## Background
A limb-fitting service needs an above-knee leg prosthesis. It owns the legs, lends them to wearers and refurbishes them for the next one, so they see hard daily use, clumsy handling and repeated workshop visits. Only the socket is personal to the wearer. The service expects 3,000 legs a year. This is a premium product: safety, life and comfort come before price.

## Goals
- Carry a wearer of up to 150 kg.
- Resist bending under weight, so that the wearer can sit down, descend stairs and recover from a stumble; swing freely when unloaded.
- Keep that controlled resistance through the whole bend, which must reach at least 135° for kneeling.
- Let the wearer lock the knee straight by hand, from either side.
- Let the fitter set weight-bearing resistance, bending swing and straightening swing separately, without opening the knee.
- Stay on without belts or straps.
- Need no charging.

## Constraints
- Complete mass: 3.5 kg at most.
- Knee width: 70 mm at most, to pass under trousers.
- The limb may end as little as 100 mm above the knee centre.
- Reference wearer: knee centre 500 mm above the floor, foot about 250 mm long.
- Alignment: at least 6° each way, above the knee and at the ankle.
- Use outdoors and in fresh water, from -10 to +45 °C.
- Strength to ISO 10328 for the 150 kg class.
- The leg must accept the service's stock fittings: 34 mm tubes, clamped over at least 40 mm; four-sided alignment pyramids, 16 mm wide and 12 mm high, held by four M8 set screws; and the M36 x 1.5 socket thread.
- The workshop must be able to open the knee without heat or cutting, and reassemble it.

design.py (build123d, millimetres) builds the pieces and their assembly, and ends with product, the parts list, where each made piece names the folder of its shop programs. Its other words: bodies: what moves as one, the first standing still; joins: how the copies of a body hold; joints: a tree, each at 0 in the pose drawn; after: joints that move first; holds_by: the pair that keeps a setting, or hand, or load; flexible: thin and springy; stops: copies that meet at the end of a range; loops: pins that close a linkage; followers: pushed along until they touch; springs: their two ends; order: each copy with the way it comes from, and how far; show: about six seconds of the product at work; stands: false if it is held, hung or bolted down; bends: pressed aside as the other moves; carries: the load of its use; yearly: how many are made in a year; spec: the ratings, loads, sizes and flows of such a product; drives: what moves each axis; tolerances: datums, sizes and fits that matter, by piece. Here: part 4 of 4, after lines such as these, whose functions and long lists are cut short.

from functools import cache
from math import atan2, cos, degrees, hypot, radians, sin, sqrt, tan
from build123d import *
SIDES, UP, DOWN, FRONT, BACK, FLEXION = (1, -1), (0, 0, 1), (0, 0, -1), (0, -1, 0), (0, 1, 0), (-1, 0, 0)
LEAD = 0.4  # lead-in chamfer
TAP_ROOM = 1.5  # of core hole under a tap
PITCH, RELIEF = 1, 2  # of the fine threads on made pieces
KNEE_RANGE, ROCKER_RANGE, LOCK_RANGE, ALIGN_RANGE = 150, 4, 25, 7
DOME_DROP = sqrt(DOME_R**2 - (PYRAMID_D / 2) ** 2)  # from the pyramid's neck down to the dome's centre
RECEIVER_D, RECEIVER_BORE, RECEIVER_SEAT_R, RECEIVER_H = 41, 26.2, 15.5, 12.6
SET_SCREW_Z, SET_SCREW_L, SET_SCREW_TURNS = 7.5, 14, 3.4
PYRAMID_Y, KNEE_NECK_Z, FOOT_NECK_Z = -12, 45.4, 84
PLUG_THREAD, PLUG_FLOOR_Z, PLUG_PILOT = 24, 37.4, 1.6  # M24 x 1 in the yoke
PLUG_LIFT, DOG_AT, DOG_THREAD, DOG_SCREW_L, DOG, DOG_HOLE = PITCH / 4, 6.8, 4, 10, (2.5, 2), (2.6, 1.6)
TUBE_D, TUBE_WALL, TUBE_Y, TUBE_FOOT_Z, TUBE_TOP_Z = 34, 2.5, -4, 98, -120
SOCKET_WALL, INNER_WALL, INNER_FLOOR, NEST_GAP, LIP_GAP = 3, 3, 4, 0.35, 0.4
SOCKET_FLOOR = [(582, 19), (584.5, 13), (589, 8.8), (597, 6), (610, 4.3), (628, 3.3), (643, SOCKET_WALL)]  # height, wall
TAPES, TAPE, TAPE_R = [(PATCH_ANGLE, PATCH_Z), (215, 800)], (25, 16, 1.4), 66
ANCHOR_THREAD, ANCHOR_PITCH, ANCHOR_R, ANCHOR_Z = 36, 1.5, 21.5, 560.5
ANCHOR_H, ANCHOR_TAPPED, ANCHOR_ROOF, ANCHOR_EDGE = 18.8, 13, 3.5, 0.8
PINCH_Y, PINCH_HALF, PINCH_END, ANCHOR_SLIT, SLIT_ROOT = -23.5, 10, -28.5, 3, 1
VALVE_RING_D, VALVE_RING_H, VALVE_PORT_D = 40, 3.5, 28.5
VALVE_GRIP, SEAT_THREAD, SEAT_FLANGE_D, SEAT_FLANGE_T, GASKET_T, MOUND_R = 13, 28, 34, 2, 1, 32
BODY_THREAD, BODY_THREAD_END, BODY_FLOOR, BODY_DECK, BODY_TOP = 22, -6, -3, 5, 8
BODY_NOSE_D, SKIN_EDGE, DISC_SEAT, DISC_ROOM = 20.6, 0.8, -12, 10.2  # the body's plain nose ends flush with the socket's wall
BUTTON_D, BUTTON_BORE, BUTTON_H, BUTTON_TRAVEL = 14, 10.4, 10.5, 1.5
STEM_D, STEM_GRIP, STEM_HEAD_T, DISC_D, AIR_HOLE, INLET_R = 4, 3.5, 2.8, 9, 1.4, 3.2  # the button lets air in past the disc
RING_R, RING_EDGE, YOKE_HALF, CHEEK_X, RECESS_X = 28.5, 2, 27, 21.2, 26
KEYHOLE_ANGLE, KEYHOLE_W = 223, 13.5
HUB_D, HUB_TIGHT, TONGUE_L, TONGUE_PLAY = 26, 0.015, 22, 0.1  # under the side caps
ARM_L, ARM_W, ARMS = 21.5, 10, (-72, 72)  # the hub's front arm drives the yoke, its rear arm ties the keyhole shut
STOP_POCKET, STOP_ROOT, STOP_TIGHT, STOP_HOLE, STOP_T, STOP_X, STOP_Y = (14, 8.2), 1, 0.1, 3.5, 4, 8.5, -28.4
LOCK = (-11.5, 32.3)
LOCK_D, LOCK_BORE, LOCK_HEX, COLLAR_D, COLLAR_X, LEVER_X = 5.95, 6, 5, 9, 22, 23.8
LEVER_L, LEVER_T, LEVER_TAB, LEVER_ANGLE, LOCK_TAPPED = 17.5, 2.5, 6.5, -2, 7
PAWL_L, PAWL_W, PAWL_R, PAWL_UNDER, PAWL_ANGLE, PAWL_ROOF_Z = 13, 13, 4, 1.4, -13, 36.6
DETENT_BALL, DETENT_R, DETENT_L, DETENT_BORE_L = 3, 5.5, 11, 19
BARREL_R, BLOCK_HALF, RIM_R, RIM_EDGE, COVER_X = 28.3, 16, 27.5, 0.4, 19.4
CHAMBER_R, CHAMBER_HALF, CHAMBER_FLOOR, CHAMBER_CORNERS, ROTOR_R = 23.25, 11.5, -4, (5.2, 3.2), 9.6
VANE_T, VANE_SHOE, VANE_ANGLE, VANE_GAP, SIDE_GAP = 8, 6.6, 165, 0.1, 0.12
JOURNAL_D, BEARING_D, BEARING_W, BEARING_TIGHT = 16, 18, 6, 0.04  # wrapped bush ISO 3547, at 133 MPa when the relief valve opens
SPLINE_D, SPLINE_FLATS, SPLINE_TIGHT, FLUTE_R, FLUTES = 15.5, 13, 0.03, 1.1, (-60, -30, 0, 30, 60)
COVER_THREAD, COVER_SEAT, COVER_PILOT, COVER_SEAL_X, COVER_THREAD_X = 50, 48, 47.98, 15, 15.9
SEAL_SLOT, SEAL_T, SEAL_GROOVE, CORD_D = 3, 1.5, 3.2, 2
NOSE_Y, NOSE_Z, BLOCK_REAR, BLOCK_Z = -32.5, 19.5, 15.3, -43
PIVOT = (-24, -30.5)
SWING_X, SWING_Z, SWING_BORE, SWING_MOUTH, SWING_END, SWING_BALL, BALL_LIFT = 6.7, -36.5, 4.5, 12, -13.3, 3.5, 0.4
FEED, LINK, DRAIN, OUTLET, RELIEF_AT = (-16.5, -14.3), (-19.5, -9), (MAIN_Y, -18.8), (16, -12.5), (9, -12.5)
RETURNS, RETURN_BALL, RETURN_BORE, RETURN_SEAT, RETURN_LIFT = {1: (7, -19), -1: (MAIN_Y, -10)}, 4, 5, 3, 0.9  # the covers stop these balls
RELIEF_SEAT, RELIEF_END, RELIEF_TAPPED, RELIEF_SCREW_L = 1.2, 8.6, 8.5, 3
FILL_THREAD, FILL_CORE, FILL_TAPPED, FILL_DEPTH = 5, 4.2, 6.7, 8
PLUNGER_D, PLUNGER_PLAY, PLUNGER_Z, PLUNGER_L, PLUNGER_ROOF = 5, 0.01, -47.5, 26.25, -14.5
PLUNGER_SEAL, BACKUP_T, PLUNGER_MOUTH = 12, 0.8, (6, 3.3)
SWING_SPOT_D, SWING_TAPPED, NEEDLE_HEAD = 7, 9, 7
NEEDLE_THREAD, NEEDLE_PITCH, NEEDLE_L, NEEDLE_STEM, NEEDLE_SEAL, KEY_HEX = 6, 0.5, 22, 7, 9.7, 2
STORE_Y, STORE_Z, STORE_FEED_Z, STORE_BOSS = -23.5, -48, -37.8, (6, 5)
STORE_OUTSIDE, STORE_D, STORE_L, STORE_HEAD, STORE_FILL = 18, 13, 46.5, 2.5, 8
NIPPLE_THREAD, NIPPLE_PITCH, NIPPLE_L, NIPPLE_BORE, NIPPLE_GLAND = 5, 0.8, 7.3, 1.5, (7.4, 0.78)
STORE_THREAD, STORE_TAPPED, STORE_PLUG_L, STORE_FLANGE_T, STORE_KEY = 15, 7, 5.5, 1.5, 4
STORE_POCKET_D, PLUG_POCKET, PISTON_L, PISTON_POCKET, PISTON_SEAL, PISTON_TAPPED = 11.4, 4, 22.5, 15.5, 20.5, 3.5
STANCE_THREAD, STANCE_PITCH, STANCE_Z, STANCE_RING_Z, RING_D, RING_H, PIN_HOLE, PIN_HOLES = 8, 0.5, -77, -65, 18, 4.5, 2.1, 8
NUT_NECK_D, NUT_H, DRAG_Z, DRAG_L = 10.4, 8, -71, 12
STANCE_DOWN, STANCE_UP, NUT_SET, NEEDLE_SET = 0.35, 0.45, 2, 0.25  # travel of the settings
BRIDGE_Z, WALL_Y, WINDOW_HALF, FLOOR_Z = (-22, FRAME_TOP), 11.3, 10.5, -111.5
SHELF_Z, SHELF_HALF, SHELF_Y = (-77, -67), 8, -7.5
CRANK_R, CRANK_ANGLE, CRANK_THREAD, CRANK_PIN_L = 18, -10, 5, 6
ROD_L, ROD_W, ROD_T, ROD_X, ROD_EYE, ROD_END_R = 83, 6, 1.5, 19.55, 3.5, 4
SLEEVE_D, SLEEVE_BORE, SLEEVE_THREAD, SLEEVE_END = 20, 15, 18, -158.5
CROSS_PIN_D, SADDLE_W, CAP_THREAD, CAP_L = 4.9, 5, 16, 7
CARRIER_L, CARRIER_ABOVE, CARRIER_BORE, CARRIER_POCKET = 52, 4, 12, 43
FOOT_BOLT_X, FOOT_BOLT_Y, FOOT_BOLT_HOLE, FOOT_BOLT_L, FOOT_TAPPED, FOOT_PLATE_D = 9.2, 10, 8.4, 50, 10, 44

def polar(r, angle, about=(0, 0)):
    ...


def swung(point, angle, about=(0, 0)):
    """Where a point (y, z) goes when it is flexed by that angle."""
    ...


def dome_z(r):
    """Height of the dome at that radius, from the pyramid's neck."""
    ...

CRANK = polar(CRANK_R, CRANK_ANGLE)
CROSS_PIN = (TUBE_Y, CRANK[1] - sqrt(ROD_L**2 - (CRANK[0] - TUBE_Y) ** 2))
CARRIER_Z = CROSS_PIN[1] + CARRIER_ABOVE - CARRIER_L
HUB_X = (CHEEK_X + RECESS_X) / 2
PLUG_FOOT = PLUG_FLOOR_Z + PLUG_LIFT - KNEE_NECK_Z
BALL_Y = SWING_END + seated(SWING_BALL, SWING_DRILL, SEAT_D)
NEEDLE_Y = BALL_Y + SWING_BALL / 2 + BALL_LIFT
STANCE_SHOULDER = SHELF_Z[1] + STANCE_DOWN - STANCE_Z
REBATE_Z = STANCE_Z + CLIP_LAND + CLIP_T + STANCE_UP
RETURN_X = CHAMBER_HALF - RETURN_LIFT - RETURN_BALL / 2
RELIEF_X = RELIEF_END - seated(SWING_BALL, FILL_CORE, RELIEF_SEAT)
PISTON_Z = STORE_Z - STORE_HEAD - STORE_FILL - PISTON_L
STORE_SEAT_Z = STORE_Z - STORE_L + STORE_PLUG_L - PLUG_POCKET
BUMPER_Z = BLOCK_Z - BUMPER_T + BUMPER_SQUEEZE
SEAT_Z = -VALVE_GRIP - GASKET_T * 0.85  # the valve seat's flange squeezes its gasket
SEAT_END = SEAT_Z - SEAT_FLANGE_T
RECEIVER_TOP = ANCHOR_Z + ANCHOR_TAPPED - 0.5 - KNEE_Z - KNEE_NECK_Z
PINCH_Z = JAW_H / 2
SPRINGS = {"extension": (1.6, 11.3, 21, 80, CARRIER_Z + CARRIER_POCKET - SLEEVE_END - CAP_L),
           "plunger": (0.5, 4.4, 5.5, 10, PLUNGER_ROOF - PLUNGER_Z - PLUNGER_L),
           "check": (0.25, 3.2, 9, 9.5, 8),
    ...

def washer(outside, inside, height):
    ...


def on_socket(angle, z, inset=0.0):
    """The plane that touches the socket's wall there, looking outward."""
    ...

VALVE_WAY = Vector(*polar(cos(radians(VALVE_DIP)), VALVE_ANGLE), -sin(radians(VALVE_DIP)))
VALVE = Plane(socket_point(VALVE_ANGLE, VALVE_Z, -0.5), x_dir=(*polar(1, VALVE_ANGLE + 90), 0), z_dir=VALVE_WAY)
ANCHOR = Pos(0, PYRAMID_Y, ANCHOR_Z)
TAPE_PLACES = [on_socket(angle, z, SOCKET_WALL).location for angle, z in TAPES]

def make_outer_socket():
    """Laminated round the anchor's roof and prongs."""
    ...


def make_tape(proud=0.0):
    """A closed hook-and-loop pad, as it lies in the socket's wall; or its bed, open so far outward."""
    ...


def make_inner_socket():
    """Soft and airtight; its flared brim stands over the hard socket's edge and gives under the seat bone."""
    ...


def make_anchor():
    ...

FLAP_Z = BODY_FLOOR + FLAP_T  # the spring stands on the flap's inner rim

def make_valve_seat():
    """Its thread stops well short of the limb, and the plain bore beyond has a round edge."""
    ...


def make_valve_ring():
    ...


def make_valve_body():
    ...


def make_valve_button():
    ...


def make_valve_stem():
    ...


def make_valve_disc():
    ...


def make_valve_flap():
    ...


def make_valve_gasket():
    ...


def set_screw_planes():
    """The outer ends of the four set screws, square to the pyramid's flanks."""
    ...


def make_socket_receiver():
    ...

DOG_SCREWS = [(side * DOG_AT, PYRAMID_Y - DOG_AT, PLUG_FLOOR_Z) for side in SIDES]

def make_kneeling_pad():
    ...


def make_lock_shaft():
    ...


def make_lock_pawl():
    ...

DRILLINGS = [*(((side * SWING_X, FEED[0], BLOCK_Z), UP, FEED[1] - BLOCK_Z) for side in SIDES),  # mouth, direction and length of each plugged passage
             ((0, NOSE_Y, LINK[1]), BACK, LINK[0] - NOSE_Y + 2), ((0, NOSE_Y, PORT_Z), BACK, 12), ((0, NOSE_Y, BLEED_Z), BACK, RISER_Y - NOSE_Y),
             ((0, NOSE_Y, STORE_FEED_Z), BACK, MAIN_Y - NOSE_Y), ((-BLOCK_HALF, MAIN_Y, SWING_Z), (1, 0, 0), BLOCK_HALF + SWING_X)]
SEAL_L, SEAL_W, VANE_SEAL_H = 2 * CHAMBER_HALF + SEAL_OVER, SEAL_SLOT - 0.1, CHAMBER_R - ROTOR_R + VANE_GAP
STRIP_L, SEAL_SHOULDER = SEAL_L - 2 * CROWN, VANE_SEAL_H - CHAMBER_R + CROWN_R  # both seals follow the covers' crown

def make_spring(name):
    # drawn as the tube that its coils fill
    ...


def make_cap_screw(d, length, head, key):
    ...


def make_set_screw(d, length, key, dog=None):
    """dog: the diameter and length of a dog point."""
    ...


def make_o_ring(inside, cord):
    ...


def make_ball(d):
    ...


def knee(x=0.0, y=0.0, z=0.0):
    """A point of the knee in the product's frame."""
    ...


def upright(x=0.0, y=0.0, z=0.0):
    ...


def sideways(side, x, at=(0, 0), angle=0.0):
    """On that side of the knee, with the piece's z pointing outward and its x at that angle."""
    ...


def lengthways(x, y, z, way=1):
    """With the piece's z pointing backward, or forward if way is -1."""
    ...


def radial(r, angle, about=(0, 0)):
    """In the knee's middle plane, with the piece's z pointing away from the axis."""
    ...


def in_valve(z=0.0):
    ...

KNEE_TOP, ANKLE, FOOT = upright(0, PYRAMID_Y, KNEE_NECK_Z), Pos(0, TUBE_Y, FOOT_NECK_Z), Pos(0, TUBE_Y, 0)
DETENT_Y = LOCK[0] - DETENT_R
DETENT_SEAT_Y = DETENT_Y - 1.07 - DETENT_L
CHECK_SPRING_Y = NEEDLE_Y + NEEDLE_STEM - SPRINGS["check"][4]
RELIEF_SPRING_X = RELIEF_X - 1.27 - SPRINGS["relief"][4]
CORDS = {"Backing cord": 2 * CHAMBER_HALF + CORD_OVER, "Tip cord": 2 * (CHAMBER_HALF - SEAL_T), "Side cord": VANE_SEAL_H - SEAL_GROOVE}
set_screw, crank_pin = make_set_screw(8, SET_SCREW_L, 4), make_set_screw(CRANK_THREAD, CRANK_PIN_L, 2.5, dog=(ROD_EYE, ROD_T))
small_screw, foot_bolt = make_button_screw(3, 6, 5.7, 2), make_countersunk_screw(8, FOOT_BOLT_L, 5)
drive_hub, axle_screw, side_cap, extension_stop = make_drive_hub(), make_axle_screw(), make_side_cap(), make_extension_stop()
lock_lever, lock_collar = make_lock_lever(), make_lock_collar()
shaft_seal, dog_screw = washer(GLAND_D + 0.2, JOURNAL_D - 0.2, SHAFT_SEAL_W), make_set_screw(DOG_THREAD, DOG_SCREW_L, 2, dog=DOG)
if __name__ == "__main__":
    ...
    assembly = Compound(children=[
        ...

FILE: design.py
        *[upright(x, y, z + PLUG_LIFT + DOG_HOLE[1] - DOG_SCREW_L) * Rot(180, 0, 0) * dog_screw for x, y, z in DOG_SCREWS],  # Dog screw
        upright() * make_kneeling_pad(),  # Kneeling pad-1
        *[upright(s * STOP_X, STOP_Y, NOSE_Z) * extension_stop for s in SIDES],  # Extension stop
        *[sideways(s, CHEEK_X, angle=KEYHOLE_ANGLE) * drive_hub for s in SIDES],  # Drive hub
        *[sideways(s, RECESS_X) * axle_screw for s in SIDES],  # Axle screw
        *[sideways(s, RECESS_X, angle=KEYHOLE_ANGLE) * side_cap for s in SIDES],  # Side cap
        sideways(1, 0, LOCK, LEVER_ANGLE) * make_lock_shaft(),  # Lock shaft-1
        sideways(1, 0, LOCK, PAWL_ANGLE) * make_lock_pawl(),  # Lock pawl-1
        radial(-4, 90 + PAWL_ANGLE, LOCK) * washer(2, 0, 8),  # Pawl pin-1
        *[sideways(s, COLLAR_X + 0.1, LOCK) * lock_collar for s in SIDES],  # Lock collar
        *[sideways(s, LEVER_X, LOCK, LEVER_ANGLE) * lock_lever for s in SIDES],  # Lock lever
        *[sideways(s, LEVER_X + LEVER_T, LOCK) * small_screw for s in SIDES],  # Lever screw
        lengthways(0, DETENT_Y, LOCK[1]) * make_ball(DETENT_BALL),  # Detent ball-1
        lengthways(0, DETENT_SEAT_Y, LOCK[1]) * make_spring("detent"),  # Detent spring-1
        lengthways(0, DETENT_SEAT_Y - 4, LOCK[1], -1) * make_set_screw(4, 4, 2),  # Detent screw-1

        KNEE_TOP * make_socket_receiver(),  # Socket receiver-1
        *[KNEE_TOP * p.location * set_screw for p in set_screw_planes()],  # Socket screw
        ANCHOR * make_anchor(),  # Anchor-1
        ANCHOR * Pos(PINCH_HALF, PINCH_Y, PINCH_Z) * Rot(0, 90, 0) * make_cap_screw(5, 20, 8.5, 4),  # Pinch screw-1
        Location() * make_outer_socket(),  # Outer socket-1
        *[place * make_tape() for place in TAPE_PLACES],  # Hook-and-loop pad
        Location() * make_inner_socket(),  # Inner socket-1
        in_valve() * make_valve_seat(),  # Valve seat-1
        in_valve(SEAT_Z) * make_valve_gasket(),  # Valve gasket-1
        in_valve() * make_valve_ring(),  # Valve ring-1
        in_valve() * make_valve_body(),  # Valve body-1
        in_valve(2.2) * make_o_ring(20.5, 1.5),  # Valve O-ring-1
        in_valve(DISC_SEAT - GASKET_T * 0.85) * make_valve_stem(),  # Valve stem-1
        in_valve(DISC_SEAT - GASKET_T * 0.85) * make_valve_disc(),  # Valve disc-1
        in_valve(BODY_FLOOR) * make_valve_flap(),  # Valve flap-1
        in_valve(FLAP_Z) * make_spring("valve"),  # Valve spring-1
        in_valve(FLAP_Z + BUTTON_TRAVEL) * make_valve_button(),  # Valve button-1
    ])


# ---------------------------------------------------------------- product

def thread(male, d, start, end, pitch=PITCH, on=Axis.Z):
    """A thread between two places on an axis of its piece."""
    return {"male": male, "d": d, "pitch": pitch, "from": on.position + on.direction * start, "to": on.position + on.direction * end}


PYRAMIDS = {"ankle": "Foot pyramid-1", "socket": "Knee pyramid-1"}
OUTER, INNER = True, False
THREADS = {
    "Stance screw": [thread(OUTER, STANCE_THREAD, 0, STANCE_SHOULDER - RELIEF, STANCE_PITCH),
                     thread(OUTER, STANCE_THREAD, STANCE_RING_Z + RING_H + RELIEF - STANCE_Z, PLUNGER_Z - STANCE_Z)],
    "Preload nut": [thread(INNER, STANCE_THREAD, 0, NUT_H)],
    "Frame": [thread(INNER, STANCE_THREAD, REBATE_Z, SHELF_Z[1], STANCE_PITCH), thread(INNER, SLEEVE_THREAD, TUBE_TOP_Z, FLOOR_Z, on=Axis((0, TUBE_Y, 0), UP))],
    "Spring sleeve": [thread(OUTER, SLEEVE_THREAD, TUBE_TOP_Z + RELIEF - SLEEVE_END, FLOOR_Z - SLEEVE_END), thread(INNER, CAP_THREAD, 0, CAP_L + RELIEF)],
    "Spring cap": [thread(OUTER, CAP_THREAD, RELIEF, CAP_L)],
    "Rocker": [thread(INNER, NIPPLE_THREAD, 0, NIPPLE_L + TAP_ROOM, NIPPLE_PITCH, Axis((0, STORE_Y, STORE_Z), UP)),
               *(thread(INNER, NEEDLE_THREAD, 0, SWING_TAPPED, NEEDLE_PITCH, Axis((s * SWING_X, SWING_MOUTH, SWING_Z), FRONT)) for s in SIDES),
               *(thread(INNER, COVER_THREAD, s * COVER_X, s * COVER_THREAD_X, on=Axis.X) for s in SIDES)],
    "Swing needle": [thread(OUTER, NEEDLE_THREAD, NEEDLE_L - NEEDLE_HEAD, NEEDLE_L, NEEDLE_PITCH)],
    "Accumulator cylinder": [thread(OUTER, NIPPLE_THREAD, RELIEF, NIPPLE_L, NIPPLE_PITCH), thread(INNER, STORE_THREAD, -STORE_L, STORE_TAPPED - STORE_L)],
    "Accumulator plug": [thread(OUTER, STORE_THREAD, TAP_ROOM, STORE_PLUG_L)],
    "Chamber cover": [thread(OUTER, COVER_THREAD, COVER_THREAD_X - CHAMBER_HALF, COVER_X - CHAMBER_HALF)],
    "Yoke": [thread(INNER, PLUG_THREAD, PLUG_FLOOR_Z + PLUG_PILOT, KNEE_NECK_Z + dome_z(PLUG_THREAD / 2), on=Axis((0, PYRAMID_Y, 0), UP))],
    "Knee pyramid": [thread(OUTER, PLUG_THREAD, PLUG_FOOT + PLUG_PILOT, dome_z(PLUG_THREAD / 2))],
    "Socket receiver": [thread(OUTER, ANCHOR_THREAD, RECEIVER_H + 2.5, RECEIVER_TOP, ANCHOR_PITCH)],
    "Anchor": [thread(INNER, ANCHOR_THREAD, 0, ANCHOR_TAPPED, ANCHOR_PITCH)],
    "Valve seat": [thread(OUTER, SEAT_THREAD, -RELIEF, VALVE_RING_H), thread(INNER, BODY_THREAD, BODY_THREAD_END - RELIEF, 0)],
    "Valve ring": [thread(INNER, SEAT_THREAD, 0, VALVE_RING_H)],
    "Valve body": [thread(OUTER, BODY_THREAD, BODY_THREAD_END, 0)],
}


def made(material, finish, *names, **words):
    return {name: {"folder": name.lower().replace(" ", "_"), "material": material, "finish": finish, **words,
                   **({"threads": THREADS[name]} if name in THREADS else {})} for name in names}


def pyramid_joints(name, on, moves, neck):
    """A receiver tilts on its dome between its four set screws."""
    # The flanks allow no twist: "turn" is only the play of slack screws
    # Beyond about 2 degrees the fitter takes a longer and a shorter screw; here one length runs the whole way
    screws = {f"{name} screw {k}": Plane(neck * p.location) for k, p in enumerate(set_screw_planes(), 1)}
    return [{"name": name, "type": "ball", "on": on, "moves": moves, "at": neck.position - Vector(0, 0, DOME_DROP), "axis": UP,
             "range": {"tilt": [-ALIGN_RANGE, ALIGN_RANGE], "lean": [-ALIGN_RANGE, ALIGN_RANGE], "turn": [-2, 2]},
             "holds_by": [f"{name.title()} screw-1", PYRAMIDS[name]]},
            *({"name": screw, "type": "screw", "on": moves, "moves": screw, "at": p.origin, "axis": p.z_dir, "pitch": 1.25,
               "range": [-360 * SET_SCREW_TURNS, 360 * SET_SCREW_TURNS]}
              for screw, p in screws.items())]


def held(band, *faces):
    """Faces whose place is held within that band."""
    return [{"at": list(face), "place": band} for face in faces]


def fitted(size, position, *skins):
    """Round faces of that fit, whose axes lie in a zone so wide."""
    return [{"at": list(point), "size": size, "position": position} for point in skins]


def drawing(*features, **words):
    return {"general": "ISO 2768-fH", "features": sum(features, []), **words}


def one(*names):
    return [f"{name}-1" for name in names]


def both(*names):
    return [f"{name}-{k}" for name in names for k in (1, 2)]


def put(way, travel, *copies):
    """One step for each copy, all from the same side."""
    return [{"put": [copy], "from": list(way), "travel": travel} for copy in copies]


def from_each_side(travel, *names):
    return [step for name in names for k, side in enumerate(SIDES, 1) for step in put((side, 0, 0), travel, f"{name}-{k}")]


def first(copy):
    return {"put": [copy]}


def set_screws(name):
    return [step for k, p in enumerate(set_screw_planes(), 1) for step in put(p.z_dir, SET_SCREW_L + 1, f"{name}-{k}")]


# the head slides on along its keyholes, and hops the pawl over its tooth
OVER_TOOTH, OFF_SHAFT = Vector(0, *polar(3, 90 + PAWL_ANGLE)), Vector(0, *polar(-1, KEYHOLE_ANGLE))
HEAD_PATH = OVER_TOOTH, OFF_SHAFT * 5 - OVER_TOOTH, OFF_SHAFT * 75
ALIGNED = {"ankle.tilt": 0, "ankle.lean": 0, "ankle.turn": 0}  # the ankle stays as the prosthetist set it
OIL_PLUGS = {f"Passage plug-{k}": -Vector(way) for k, (_, way, _) in enumerate(DRILLINGS, 1)}
SWING_VALVES = [("extension", 1, SWING_X), ("flexion", 2, -SWING_X)]
NEEDLE_SHUT, NEEDLE_OPEN = -360 * BALL_LIFT / NEEDLE_PITCH, 360 * NEEDLE_SET / NEEDLE_PITCH
STANCE_LOW, STANCE_HIGH = -360 * STANCE_DOWN / STANCE_PITCH, 360 * STANCE_UP / STANCE_PITCH
STORE_ROOM = PISTON_Z - STORE_SEAT_Z - PLUG_POCKET
BLUE, GREY, SKIN = "#1b2a58 plastic", "#b4b4aa paint", "#c8966a plastic"

product = {
    "name": "Above-knee leg prosthesis with rotary hydraulic knee",
    "yearly": 3000,  # knee, adapters and foot are catalogue goods; only the two sockets are shaped to each wearer
    "pieces": {
        **made("bakelite", "#1b1d1a plastic", "Outer socket"),
        **made("silicone", "#d9d8c2 plastic", "Inner socket"),  # skin grade, 60 Shore A
        **made("TPU", BLUE, "Front cover", "Kneeling pad", "Side cap"),  # 65 Shore D, light-stabilised, as is the calf cover
        **made("TPU", BLUE, "Calf cover", flexible=True),
        **made("ASA", "#c48e6c plastic", "Connection cap"),
        **made("rubber", SKIN, "Foot shell"),  # a cast polyurethane rubber of 80 Shore A
        **made("PA6-GF30", "black plastic", "Keel"),
        **made("aluminium 7075-T6", GREY, "Yoke", "Frame"),
        **made("aluminium 7075-T6", "anodised aluminium", "Tube", "Accumulator cylinder", "Clamp plate"),
        **made("titanium Ti-6Al-4V", "stainless steel", "Rocker"),  # its bores are surface-hardened, but not the plugs' seats; it looks like steel
        **made("aluminium 6061-T6", "anodised aluminium", "Spring sleeve", "Valve body", "Valve button"),
        **made("aluminium 5052-H32", "anodised aluminium", "Badge"),
        **made("stainless steel 420", "stainless steel", "Anchor", "Socket receiver", "Tube receiver", "Knee pyramid", "Foot pyramid"),
        **made("stainless steel 420", "stainless steel", "Chamber cover", "Stance plunger", "Drive hub", "Lock pawl", "Lock shaft", "Vane shaft"),
        **made("stainless steel 316", "stainless steel", "Axle screw", "Lock lever", "Swing needle", "Stance screw", "Accumulator plug",
               "Cross pin", "Valve stem", "Keel sleeve"),
        **made("phosphor bronze", "bronze", "Rocker bush", "Preload nut", "Extension rod", "Outer extension rod", "Accumulator piston", "Thrust washer"),
        **made("acetal (POM)", "black plastic", "Spring carrier", "Spring cap", "Lock collar"),
        **made("acetal (POM)", "#c9ccc4 plastic", "Valve seat", "Valve ring"),
        **made("PTFE", "white plastic", "Vane seal", "Seal strip", "Corner ring"),  # bronze-filled PTFE
        **made("rubber NBR", "black rubber", "Threshold bumper", "Rocker stop"),
        **made("rubber NBR", "black rubber", "Extension stop"),
        **made("silicone", "white rubber", "Valve gasket", "Valve disc", "Valve flap"),
        **made("foam", "grey foam", "Heel cushion"),  # dense microcellular polyurethane
        **made("stainless steel 304", "stainless steel", *(f"{name.title()} spring" for name in SPRINGS if name != "relief")),
        **made("spring steel", "steel", "Relief spring"),  # it lives in the oil
        "Hook-and-loop pad": {"bought": "self-adhesive hook-and-loop tape 16 x 25, low profile", "material": "fabric", "finish": "black fabric", "grams": 0.3, "flexible": True},
        "Sock": {"bought": "knitted polyethylene foot sock, size 25", "material": "fabric", "finish": "grey fabric", "grams": 12, "flexible": True},
        # Every metal thread but the knee's four settings gets medium thread lock.
        # Chamber covers 150 N m, foot bolts 20, ankle and socket screws 15, clamp screw 9, pinch screw 5, axle screws 3.
        "Foot bolt": {"bought": "ISO10642 M8x50", "finish": "stainless steel"},
        "Ankle screw": {"bought": "ISO4026 M8x14", "finish": "stainless steel"},
        "Socket screw": {"bought": "ISO4026 M8x14", "finish": "stainless steel"},
        "Clamp screw": {"bought": "ISO4762 M6x20", "finish": "stainless steel"},
        "Pinch screw": {"bought": "ISO4762 M5x20", "finish": "stainless steel"},
        "Cover screw": {"bought": "ISO7380 M3x6", "finish": "stainless steel"},
        "Lever screw": {"bought": "ISO7380 M3x6", "finish": "stainless steel"},
        "Fill screw": {"bought": "ISO4026 M5x5", "finish": "stainless steel"},
        "Detent screw": {"bought": "ISO4026 M4x4", "finish": "stainless steel"},
        "Stop clip": {"bought": "DIN6799 6", "finish": "stainless steel"},
        # its nylon tip is not drawn apart
        "Drag screw": {"bought": "nylon-tipped set screw M4 x 12", "material": "stainless steel 316", "finish": "stainless steel", "grams": 0.8,
                       "threads": [thread(OUTER, 4, 0, -DRAG_L, 0.7)]},
        "Crank pin": {"bought": "dog-point set screw ISO 4028 M5 x 6, thread lock", "material": "stainless steel 316", "finish": "stainless steel", "grams": 0.6,
                      "threads": [thread(OUTER, CRANK_THREAD, 0, ROD_T - CRANK_PIN_L, 0.8)]},
        "Rocker pin": {"bought": "hardened dowel pin ISO 8734 8 x 45, stainless C1", "material": "stainless steel 420", "finish": "stainless steel", "grams": 17.5},
        "Dog screw": {"bought": "dog-point set screw ISO 4028 M4 x 10", "material": "stainless steel 316", "finish": "stainless steel", "grams": 0.6,
                      "threads": [thread(OUTER, DOG_THREAD, 0, DOG[1] - DOG_SCREW_L, 0.7)]},
        "Relief screw": {"bought": "hollow lock screw M5 x 3, hexagon right through", "material": "stainless steel 316", "finish": "stainless steel", "grams": 0.3,
                         "threads": [thread(OUTER, FILL_THREAD, 0, RELIEF_SCREW_L, 0.8)]},
        "Pawl pin": {"bought": "coiled spring pin ISO 8750 2 x 8", "material": "stainless spring steel 301", "finish": "stainless steel", "grams": 0.1},
        "Keeper pin": {"bought": "slotted spring pin ISO 8752 2 x 26", "material": "stainless spring steel 301", "finish": "stainless steel", "grams": 0.4},
        "Check ball": {"bought": "BALL 3.5"},
        "Relief ball": {"bought": "BALL 3.5"},
        "Return ball": {"bought": "BALL 4"},
        "Fill ball": {"bought": "BALL 3.5", "finish": "stainless steel"},
        "Detent ball": {"bought": "BALL 3", "finish": "stainless steel"},
        "Shaft bush": {"bought": "wrapped bronze bush with PTFE lining, ISO 3547, 16 x 18 x 6", "material": "phosphor bronze", "finish": "bronze", "grams": 2.5},
        # its PTFE cap and the O-ring behind it are drawn as one ring
        "Shaft seal": {"bought": "rotary shaft seal, PTFE cap on an NBR ring, 16 x 19 x 2, 400 bar", "material": "rubber NBR", "finish": "black rubber", "grams": 0.3},
        "Back-up ring": {"bought": "split PTFE back-up ring 3.5 x 5 x 0.8", "material": "PTFE", "finish": "white plastic", "grams": 0.02, "flexible": True},
        "Cover back-up ring": {"bought": "split PTFE back-up ring 45.6 x 48 x 0.7", "material": "PTFE", "finish": "white plastic", "grams": 0.27, "flexible": True},
        "Wave washer": {"bought": "wave spring washer 16.3 x 18.7 x 0.1, 0.7 high", "material": "stainless spring steel 301", "finish": "stainless steel",
                        "grams": 0.05, "flexible": True},
        # the O-rings are NBR: 90 Shore A on the covers and the plunger, which see the stance pressure, and 70 elsewhere
        "Cover O-ring": {"bought": "ORING 45.5x1.5"},
        "Wiper O-ring": {"bought": "ORING 19.5x1"},
        "Needle O-ring": {"bought": "ORING 3x1"},
        "Plunger O-ring": {"bought": "ORING 3.5x1"},
        "Accumulator O-ring": {"bought": "ORING 5.5x1"},
        "Piston O-ring": {"bought": "ORING 11.5x1"},
        "Valve O-ring": {"bought": "ORING 20.5x1.5"},
        **{name: {"bought": f"NBR round cord {CORD_D} x {length:.1f}", "material": "rubber NBR", "finish": "black rubber", "grams": round(0.004 * length, 2)}
           for name, length in CORDS.items()},
        "Passage plug": {"bought": "expander sealing plug 3 x 3.6, 345 bar", "material": "stainless steel 303", "finish": "stainless steel", "grams": 0.2},
        "Main plug": {"bought": "expander sealing plug 4 x 4, 345 bar", "material": "stainless steel 303", "finish": "stainless steel", "grams": 0.3},
    },

    # The valve body unscrews for donning; with their screws slack the tube turns in its clamp and the receiver in the anchor: no joints here
    "bodies": {
        "foot": one("Keel", "Heel cushion", "Foot pyramid", "Clamp plate", "Sock", "Foot shell", "Connection cap") + both("Foot bolt", "Keel sleeve"),
        "shin": one("Tube receiver", "Tube", "Frame", "Clamp screw", "Front cover", "Badge", "Calf cover", "Cover screw", "Rocker pin", "Rocker stop",
                    "Drag screw", "Threshold bumper", "Spring sleeve", "Spring cap", "Extension spring"),
        "stance screw": one("Stance screw", "Stop clip"),
        "preload nut": one("Preload nut"),
        "rocker": one("Rocker", "Accumulator cylinder", "Accumulator O-ring", "Accumulator spring", "Accumulator plug", "Fill ball", "Fill screw",
                      "Plunger spring", "Main plug", "Relief spring", "Seal strip", "Backing cord")
        + both("Rocker bush", "Chamber cover", "Cover O-ring", "Cover back-up ring", "Corner ring", "Wave washer", "Shaft seal", "Shaft bush", "Wiper O-ring",
               "Keeper pin", "Relief screw") + list(OIL_PLUGS),
        **{f"{name} needle": [f"Swing needle-{k}", f"Needle O-ring-{k}", f"Check spring-{k}"] for name, k, _ in SWING_VALVES},
        **{f"{name} ball": [f"Check ball-{k}"] for name, k, _ in SWING_VALVES},
        **{f"{name} return ball": [f"Return ball-{k}"] for name, k, _ in SWING_VALVES},
        "relief ball": one("Relief ball"),
        "piston": one("Accumulator piston", "Piston O-ring"),
        "plunger": one("Stance plunger", "Plunger O-ring", "Back-up ring"),
        "head": one("Yoke", "Vane shaft", "Vane seal", "Tip cord", "Knee pyramid", "Kneeling pad", "Detent spring", "Detent screw")
        + both("Extension stop", "Drive hub", "Axle screw", "Side cap", "Crank pin", "Thrust washer", "Dog screw", "Side cord"),
        "socket": one("Socket receiver", "Anchor", "Pinch screw", "Outer socket", "Inner socket",
                      "Valve seat", "Valve gasket", "Valve ring", "Valve body", "Valve O-ring", "Valve flap", "Valve spring") + both("Hook-and-loop pad"),
        **{f"{name} screw {k}": [f"{name.title()} screw-{k}"] for name in PYRAMIDS for k in range(1, 5)},
        "lock": one("Lock shaft", "Lock pawl", "Pawl pin") + both("Lock collar", "Lock lever", "Lever screw"),
        "detent": one("Detent ball"),
        "rods": one("Extension rod", "Outer extension rod"),  # two loose rods on pins in line, which move alike
        "carrier": one("Spring carrier", "Cross pin"),  # the pin only lies in its saddle, where the spring keeps it
        "button": one("Valve button", "Valve stem", "Valve disc"),
    },
    "joins": [
        ["Heel cushion-1", "Keel-1", "glue"], ["Tube receiver-1", "Tube-1", "glue"], ["Frame-1", "Tube-1", "clamp"],
        ["Connection cap-1", "Foot shell-1", "press"],  # the soft shell is stretched over the cap's lip
        ["Calf cover-1", "Frame-1", "snap"],
        ["Rocker pin-1", "Frame-1", "press"], ["Rocker stop-1", "Frame-1", "glue"], ["Badge-1", "Front cover-1", "glue"], ["Kneeling pad-1", "Yoke-1", "glue"],
        ["Valve button-1", "Valve stem-1", "glue"],
        ["Outer socket-1", "Anchor-1", "overmould"],
        # each pad's hook half is stuck into the hard socket, and its loop half is vulcanised into the soft one
        *(join for pad in both("Hook-and-loop pad") for join in ([pad, "Outer socket-1", "glue"], ["Inner socket-1", pad, "overmould"])),
        # the spring pins are drawn solid and as squeezed
        ["Pawl pin-1", "Lock pawl-1", "press"], ["Pawl pin-1", "Lock shaft-1", "press"], *([pin, "Rocker-1", "press"] for pin in both("Keeper pin")),
        *([plug, "Rocker-1", "press"] for plug in (*OIL_PLUGS, "Main plug-1")),  # each goes in loose and is then spread by its ball
        *(join for k in (1, 2) for join in (
            [f"Rocker bush-{k}", "Rocker-1", "press"], [f"Shaft bush-{k}", f"Chamber cover-{k}", "press"], [f"Extension stop-{k}", "Yoke-1", "press"],
            [f"Drive hub-{k}", "Vane shaft-1", "press"], [f"Drive hub-{k}", "Yoke-1", "press"],
            [f"Side cap-{k}", "Yoke-1", "snap"], [f"Side cap-{k}", f"Drive hub-{k}", "snap"])),
    ],
    "joints": [
        *pyramid_joints("ankle", "foot", "shin", ANKLE),
        {"name": "rocker", "type": "hinge", "on": "shin", "moves": "rocker", "at": knee(0, *PIVOT), "axis": FLEXION, "range": [0, ROCKER_RANGE],
         "after": {"knee": 0, **ALIGNED}, "holds_by": "load"},
        {"name": "knee", "type": "hinge", "on": "rocker", "moves": "head", "at": knee(), "axis": FLEXION, "range": [0, KNEE_RANGE],
         "after": {"lock": LOCK_RANGE, "rocker": 0, **ALIGNED}, "holds_by": "load"},
        {"name": "lock", "type": "hinge", "on": "head", "moves": "lock", "at": knee(0, *LOCK), "axis": [1, 0, 0], "range": [0, LOCK_RANGE],
         "holds_by": ["Detent ball-1", "Lock pawl-1"]},
        # detent, plunger and carrier have no stops of their own: pawl, stance screw and rods end their travel
        {"name": "detent", "type": "slide", "on": "head", "moves": "detent", "at": knee(0, DETENT_Y, LOCK[1]), "axis": FRONT, "range": [0, 0.6]},
        {"name": "plunger", "type": "slide", "on": "rocker", "moves": "plunger", "at": knee(0, 0, PLUNGER_Z), "axis": UP, "range": [-STANCE_DOWN, 1.7 + STANCE_UP]},
        {"name": "stance damping", "type": "screw", "on": "shin", "moves": "stance screw", "at": knee(0, 0, STANCE_Z), "axis": UP, "pitch": STANCE_PITCH,
         "range": [STANCE_LOW, STANCE_HIGH], "holds_by": ["Drag screw-1", "Stance screw-1"]},
        {"name": "threshold", "type": "screw", "on": "stance screw", "moves": "preload nut", "at": knee(0, 0, BUMPER_Z), "axis": UP, "pitch": PITCH,
         "range": [0, 360 * NUT_SET / PITCH], "holds_by": ["Threshold bumper-1", "Preload nut-1"]},
        *(joint for name, k, x in SWING_VALVES for joint in (
            {"name": f"{name} damping", "type": "screw", "on": "rocker", "moves": f"{name} needle", "at": knee(x, NEEDLE_Y, SWING_Z), "axis": BACK,
             "pitch": NEEDLE_PITCH, "range": [NEEDLE_SHUT, NEEDLE_OPEN], "holds_by": [f"Needle O-ring-{k}", "Rocker-1"]},
            {"name": f"{name} check", "type": "slide", "on": "rocker", "moves": f"{name} ball", "at": knee(x, BALL_Y, SWING_Z), "axis": BACK,
             "range": [0, BALL_LIFT], "holds_by": "load"})),
        *({"name": f"{name} return", "type": "slide", "on": "rocker", "moves": f"{name} return ball", "at": knee(side * RETURN_X, *RETURNS[side]),
           "axis": [side, 0, 0], "range": [0, RETURN_LIFT], "holds_by": "load"} for (name, _, _), side in zip(SWING_VALVES, SIDES)),
        {"name": "relief", "type": "slide", "on": "rocker", "moves": "relief ball", "at": knee(RELIEF_X, *RELIEF_AT), "axis": [-1, 0, 0],
         "range": [0, 0.2], "holds_by": "load"},
        {"name": "accumulator", "type": "slide", "on": "rocker", "moves": "piston", "at": knee(0, STORE_Y, PISTON_Z), "axis": DOWN,
         "range": [-STORE_FILL, STORE_ROOM], "holds_by": "load"},
        {"name": "crank", "type": "hinge", "on": "head", "moves": "rods", "at": knee(0, *CRANK), "axis": FLEXION},
        {"name": "carrier", "type": "slide", "on": "shin", "moves": "carrier", "at": knee(0, *CROSS_PIN), "axis": DOWN, "range": [0, 20]},
        *pyramid_joints("socket", "head", "socket", KNEE_TOP),
        {"name": "valve", "type": "slide", "on": "socket", "moves": "button", "at": VALVE.origin, "axis": -VALVE_WAY, "range": [0, BUTTON_TRAVEL]},
    ],
    "drives": [],  # the wearer's hip and weight move the leg
    "loops": [{"between": ["rods", "carrier"], "at": knee(0, *CROSS_PIN), "axis": FLEXION}],
    "followers": [{"joint": "plunger", "between": ["Stance plunger-1", "Stance screw-1"], "toward": -1},
                  {"joint": "detent", "between": ["Detent ball-1", "Lock pawl-1"], "toward": -1},
                  # nothing pushes the set screws: the fitter backs one out with a key and follows up with the opposite one
                  *({"joint": f"{name} screw {k}", "between": [f"{name.title()} screw-{k}", pyramid], "toward": -1}
                    for name, pyramid in PYRAMIDS.items() for k in range(1, 5))],
    "stops": [{"joint": "knee", "at": 0, "between": ["Extension stop-1", "Rocker-1"]}, {"joint": "knee", "at": KNEE_RANGE, "between": ["Yoke-1", "Rocker-1"]},
              {"joint": "rocker", "at": 0, "between": ["Rocker-1", "Rocker stop-1"]}, {"joint": "rocker", "at": ROCKER_RANGE, "between": ["Rocker-1", "Frame-1"]},
              {"joint": "lock", "at": 0, "between": ["Lock pawl-1", "Rocker-1"]}, {"joint": "lock", "at": LOCK_RANGE, "between": ["Lock pawl-1", "Yoke-1"]},
              *(stop for name, k, _ in SWING_VALVES for stop in (
                  {"joint": f"{name} damping", "at": NEEDLE_OPEN, "between": [f"Swing needle-{k}", "Keeper pin-1"]},
                  {"joint": f"{name} check", "at": 0, "between": [f"Check ball-{k}", "Rocker-1"]},
                  {"joint": f"{name} check", "at": BALL_LIFT, "between": [f"Check ball-{k}", f"Swing needle-{k}"]},
                  {"joint": f"{name} return", "at": 0, "between": [f"Return ball-{k}", "Rocker-1"]},
                  {"joint": f"{name} return", "at": RETURN_LIFT, "between": [f"Return ball-{k}", f"Chamber cover-{k}"]})),
              {"joint": "relief", "at": 0, "between": ["Relief ball-1", "Rocker-1"]},
              {"joint": "stance damping", "at": STANCE_LOW, "between": ["Stance screw-1", "Frame-1"]},
              {"joint": "stance damping", "at": STANCE_HIGH, "between": ["Stop clip-1", "Frame-1"]},
              {"joint": "accumulator", "at": -STORE_FILL, "between": ["Accumulator piston-1", "Accumulator cylinder-1"]},
              {"joint": "accumulator", "at": STORE_ROOM, "between": ["Accumulator piston-1", "Accumulator plug-1"]},
              {"joint": "valve", "at": 0, "between": ["Valve disc-1", "Valve body-1"]}, {"joint": "valve", "at": BUTTON_TRAVEL, "between": ["Valve button-1", "Valve flap-1"]}],
    "bends": [["Threshold bumper-1", "Rocker-1"], ["Threshold bumper-1", "Preload nut-1"]],
    "springs": [
        {"copy": "Extension spring-1", "from": ["shin", knee(0, TUBE_Y, SLEEVE_END + CAP_L)], "to": ["carrier", knee(0, TUBE_Y, CARRIER_Z + CARRIER_POCKET)]},
        {"copy": "Plunger spring-1", "from": ["rocker", knee(0, 0, PLUNGER_ROOF)], "to": ["plunger", knee(0, 0, PLUNGER_Z + PLUNGER_L)]},
        {"copy": "Accumulator spring-1", "from": ["rocker", knee(0, STORE_Y, STORE_SEAT_Z)], "to": ["piston", knee(0, STORE_Y, PISTON_Z + PISTON_POCKET)]},
        *({"copy": f"Check spring-{k}", "from": [f"{name} needle", knee(x, NEEDLE_Y + NEEDLE_STEM, SWING_Z)], "to": [f"{name} ball", knee(x, CHECK_SPRING_Y, SWING_Z)]}
          for name, k, x in SWING_VALVES),
        {"copy": "Relief spring-1", "from": ["rocker", knee(RELIEF_SPRING_X, *RELIEF_AT)], "to": ["relief ball", knee(RELIEF_SPRING_X + SPRINGS["relief"][4], *RELIEF_AT)]},
        {"copy": "Detent spring-1", "from": ["head", knee(0, DETENT_SEAT_Y, LOCK[1])], "to": ["detent", knee(0, DETENT_SEAT_Y + DETENT_L, LOCK[1])]},
        {"copy": "Valve spring-1", "from": ["socket", VALVE.offset(FLAP_Z).origin], "to": ["button", VALVE.offset(FLAP_Z + SPRINGS["valve"][4]).origin]},
    ],
    "order": [
        *(({"group": f"cover {k}", "steps": [first(f"Chamber cover-{k}"), *put((side, 0, 0), 15, f"Shaft bush-{k}", f"Wiper O-ring-{k}"),
                                             *put((-side, 0, 0), 5, f"Shaft seal-{k}", f"Wave washer-{k}", f"Corner ring-{k}", f"Cover back-up ring-{k}", f"Cover O-ring-{k}")]})
          for k, side in enumerate(SIDES, 1)),
        {"group": "rotor", "steps": [first("Vane shaft-1"), *put((0, *polar(1, VANE_ANGLE)), 20, *both("Side cord"), "Tip cord-1", "Vane seal-1")]},
        *(({"group": f"needle {k}", "steps": [first(f"Swing needle-{k}"), *put(FRONT, 12, f"Needle O-ring-{k}", f"Check spring-{k}")]}) for k in (1, 2)),
        {"group": "plunger", "steps": [first("Stance plunger-1"), *put(DOWN, 15, "Plunger O-ring-1", "Back-up ring-1")]},
        {"group": "piston", "steps": [first("Accumulator piston-1"), *put(UP, 5, "Piston O-ring-1")]},
        {"group": "accumulator", "steps": [first("Accumulator cylinder-1"), *put(DOWN, 45, "@piston", "Accumulator spring-1", "Accumulator plug-1"),
                                           *put(UP, 10, "Accumulator O-ring-1")]},
        # the first relief screw is run in until a gauge pin through the seat lifts the ball at 38 to 39 N, and the second locks it there
        # the unit is filled under vacuum before its fill ball goes in, and the charging screw is then taken out; the oil is no piece here
        {"group": "hydraulic unit", "steps": [
            first("Rocker-1"), *from_each_side(15, "Rocker bush"),
            *(step for plug, way in OIL_PLUGS.items() for step in put(way, 8, plug)), *put(DOWN, 12, "Main plug-1"),
            *put((-1, 0, 0), 30, "Relief ball-1", "Relief spring-1", *both("Relief screw")), *from_each_side(15, "Return ball"),
            *put(BACK, 35, "Check ball-1", "@needle 1", "Check ball-2", "@needle 2"), *put(DOWN, 35, "Plunger spring-1", "@plunger"),
            *put((1, 0, 0), 30, *both("Keeper pin")), *put(DOWN, 15, "@accumulator"),
            *put((1, 0, 0), 50, "@rotor", "Backing cord-1", "Seal strip-1", "@cover 1"), *put((-1, 0, 0), 30, "@cover 2"),
            *put(UP, 15, "Fill ball-1", "Fill screw-1")]},
        {"group": "head", "steps": [
            first("Yoke-1"), *put(UP, 15, "Knee pyramid-1"), *put(DOWN, 70, *both("Dog screw", "Extension stop"), "Lock pawl-1"), *put((1, 0, 0), 60, "Lock shaft-1"),
            *put((0, *polar(-1, 90 + PAWL_ANGLE)), 60, "Pawl pin-1"), *from_each_side(12, "Lock collar", "Lock lever", "Lever screw"),
            *put(FRONT, 30, "Detent ball-1", "Detent spring-1", "Detent screw-1")]},
        {"group": "rods", "steps": [first("Cross pin-1"), *put((1, 0, 0), 5, "Extension rod-1"), *put((-1, 0, 0), 5, "Outer extension rod-1")]},
        {"group": "knee", "steps": [
            first("Frame-1"), {"put": ["@rods"], "path": [[0, -6.5, 0], [0, 0, 110]]},
            *put(UP, 100, "Stance screw-1", "Preload nut-1", "Threshold bumper-1"), *put(FRONT, 50, "Stop clip-1"), *put(BACK, 60, "Drag screw-1", "Rocker stop-1"),
            *put(UP, 110, "@hydraulic unit"), *put((1, 0, 0), 50, "Rocker pin-1"), {"put": ["@head"], "path": [list(move) for move in HEAD_PATH]},
            *from_each_side(15, "Thrust washer", "Drive hub", "Axle screw", "Crank pin", "Side cap"), *put(FRONT, 15, "Kneeling pad-1"),
            *put(DOWN, 90, "Spring sleeve-1", "Spring carrier-1", "Extension spring-1", "Spring cap-1"),
            *put((1, 0, 0), 30, "Clamp screw-1"), *put(BACK, 70, "Calf cover-1"),
            *put(DOWN, 190, "Front cover-1"), *put(DOWN, 10, "Cover screw-1"), *put(FRONT, 5, "Badge-1")]},
        {"group": "valve", "steps": [first("Valve body-1"), *put(-VALVE_WAY, 20, "Valve O-ring-1", "Valve disc-1", "Valve stem-1"),
                                     *put(VALVE_WAY, 20, "Valve flap-1", "Valve spring-1", "Valve button-1")]},
        {"group": "liner", "steps": [first("Inner socket-1"),
                                     *(step for k, at in enumerate(TAPES, 1) for step in put(on_socket(*at).z_dir, 10, f"Hook-and-loop pad-{k}"))]},
        {"group": "seat", "steps": [first("Valve seat-1"), *put(VALVE_WAY, 20, "Valve gasket-1")]},
        {"group": "socket", "steps": [
            first("Anchor-1"), *put((1, 0, 0), 22, "Pinch screw-1"), *put(UP, 340, "Outer socket-1", "@liner"),
            {"put": ["@seat"], "path": [list(VALVE_WAY * -40), [0, 0, 300]]},
            *put(VALVE_WAY, 20, "Valve ring-1", "@valve"), *put(DOWN, 15, "Socket receiver-1")]},
        {"group": "tube adapter", "steps": [first("Tube-1"), *put(DOWN, 60, "Tube receiver-1")]},
        first("Keel-1"), *put(DOWN, 40, *both("Keel sleeve")), *put(UP, 40, "Foot pyramid-1"), *put(DOWN, FOOT_BOLT_L + 1, "Clamp plate-1", *both("Foot bolt")),
        # sock and shell go on toe first and are then stretched over the heel with a shoehorn
        *put(DOWN, 10, "Heel cushion-1"), *put((0, -0.9, -0.44), 260, "Sock-1", "Foot shell-1"),
        *put(UP, 30, "Connection cap-1", "@tube adapter"), *set_screws("Ankle screw"),
        *put(UP, 60, "@knee"), *put(UP, 30, "@socket"), *set_screws("Socket screw"),
    ],
    "show": [{"move": {"lock": lock * LOCK_RANGE, "rocker": loaded * ROCKER_RANGE, "knee": flexion, **ALIGNED}, "seconds": seconds} for lock, loaded, flexion, seconds in (
        (1, 0, 0, 0.4), (1, 1, 0, 0.5), (1, 0, 0, 0.4), (1, 0, 65, 0.7), (1, 0, 0, 0.6), (1, 1, 90, 1.3), (1, 0, KNEE_RANGE, 0.9), (1, 0, 0, 1.4), (0, 0, 0, 0.3))],
    # the faces that carry the knee's torque without backlash, those that centre the vane, the lengths of its seals, and the plunger's fit
    "tolerances": {
        "Vane shaft": drawing(held(0.012, *((*polar(way * (SPLINE_FLATS + SPLINE_TIGHT) / 2, KEYHOLE_ANGLE - VANE_ANGLE + 90), s * HUB_X) for way in SIDES for s in SIDES)),
                              held(0.02, *((CHAMBER_R - VANE_T, SEAL_SLOT, s * (CHAMBER_HALF - SIDE_GAP)) for s in SIDES))),
        "Drive hub": drawing(held(0.012, *((*swung((ARM_L - ARM_W / 2, s * (ARM_W / 2 + HUB_TIGHT)), -arm), HUB_X - CHEEK_X) for arm in ARMS for s in SIDES))),
        "Yoke": drawing(held(0.012, *((s * HUB_X, *swung((ARM_L - ARM_W / 2, way * ARM_W / 2), -KEYHOLE_ANGLE - arm)) for arm in ARMS for s in SIDES for way in SIDES))),
        "Rocker": drawing(held(0.02, *((s * CHAMBER_HALF, 0, -14.5) for s in SIDES)),
                          fitted("H6", 0.03, *((s * (CHAMBER_HALF + 2), 0, COVER_SEAT / 2) for s in SIDES)),
                          datums=[[CHAMBER_HALF, 0, -14.5], [0, 0, CHAMBER_R]]),
        "Chamber cover": drawing(fitted("h5", 0.01, (COVER_PILOT / 2, 0, COVER_SEAL_X - CHAMBER_HALF)),
                                 fitted("H6", 0.01, (BEARING_D / 2, 0, COVER_X - CHAMBER_HALF)),
                                 datums=[[CHAMBER_R, 0, 0], [COVER_PILOT / 2, 0, COVER_SEAL_X - CHAMBER_HALF]]),
        "Stance plunger": drawing(fitted("h5", 0.01, ((PLUNGER_D - PLUNGER_PLAY) / 2, 0, (PLUNGER_SEAL + PLUNGER_L) / 2))),
        "Vane seal": drawing(held(0.015, *((s * SEAL_L / 2, (SEAL_SHOULDER + VANE_SEAL_H) / 2, 0) for s in SIDES))),
        "Seal strip": drawing(held(0.015, *((s * STRIP_L / 2, SEAL_T / 2, 0) for s in SIDES)))},
    "stands": False,  # it is worn: the wearer's limb holds the socket
    # a wearer of 150 kg, whose limb bears on the socket's whole wall and not at one point
    "carries": [{"on": ["Inner socket-1"], "newtons": 1470, "at": [0, PYRAMID_Y, SOCKET_FLOOR[0][0] + INNER_FLOOR]}],
    "spec": {"grams": 3430, "size": [None, None, 890], "celsius": [-10, 45], "use": "held, outdoor, wet",  # worn, and in fresh water only
             "flows": [{"of": "air", "bar": 0.3, "in": VALVE.from_local_coords((BUTTON_D / 2 + 0.8, 0, BODY_TOP - 0.3)),
                        "out": VALVE.from_local_coords(((DISC_D + DISC_ROOM) / 4, 0, SEAT_END + LEAD)), "open": {"valve": BUTTON_TRAVEL}, "shut": {"valve": 0}, "bore": 0.5}]},
}
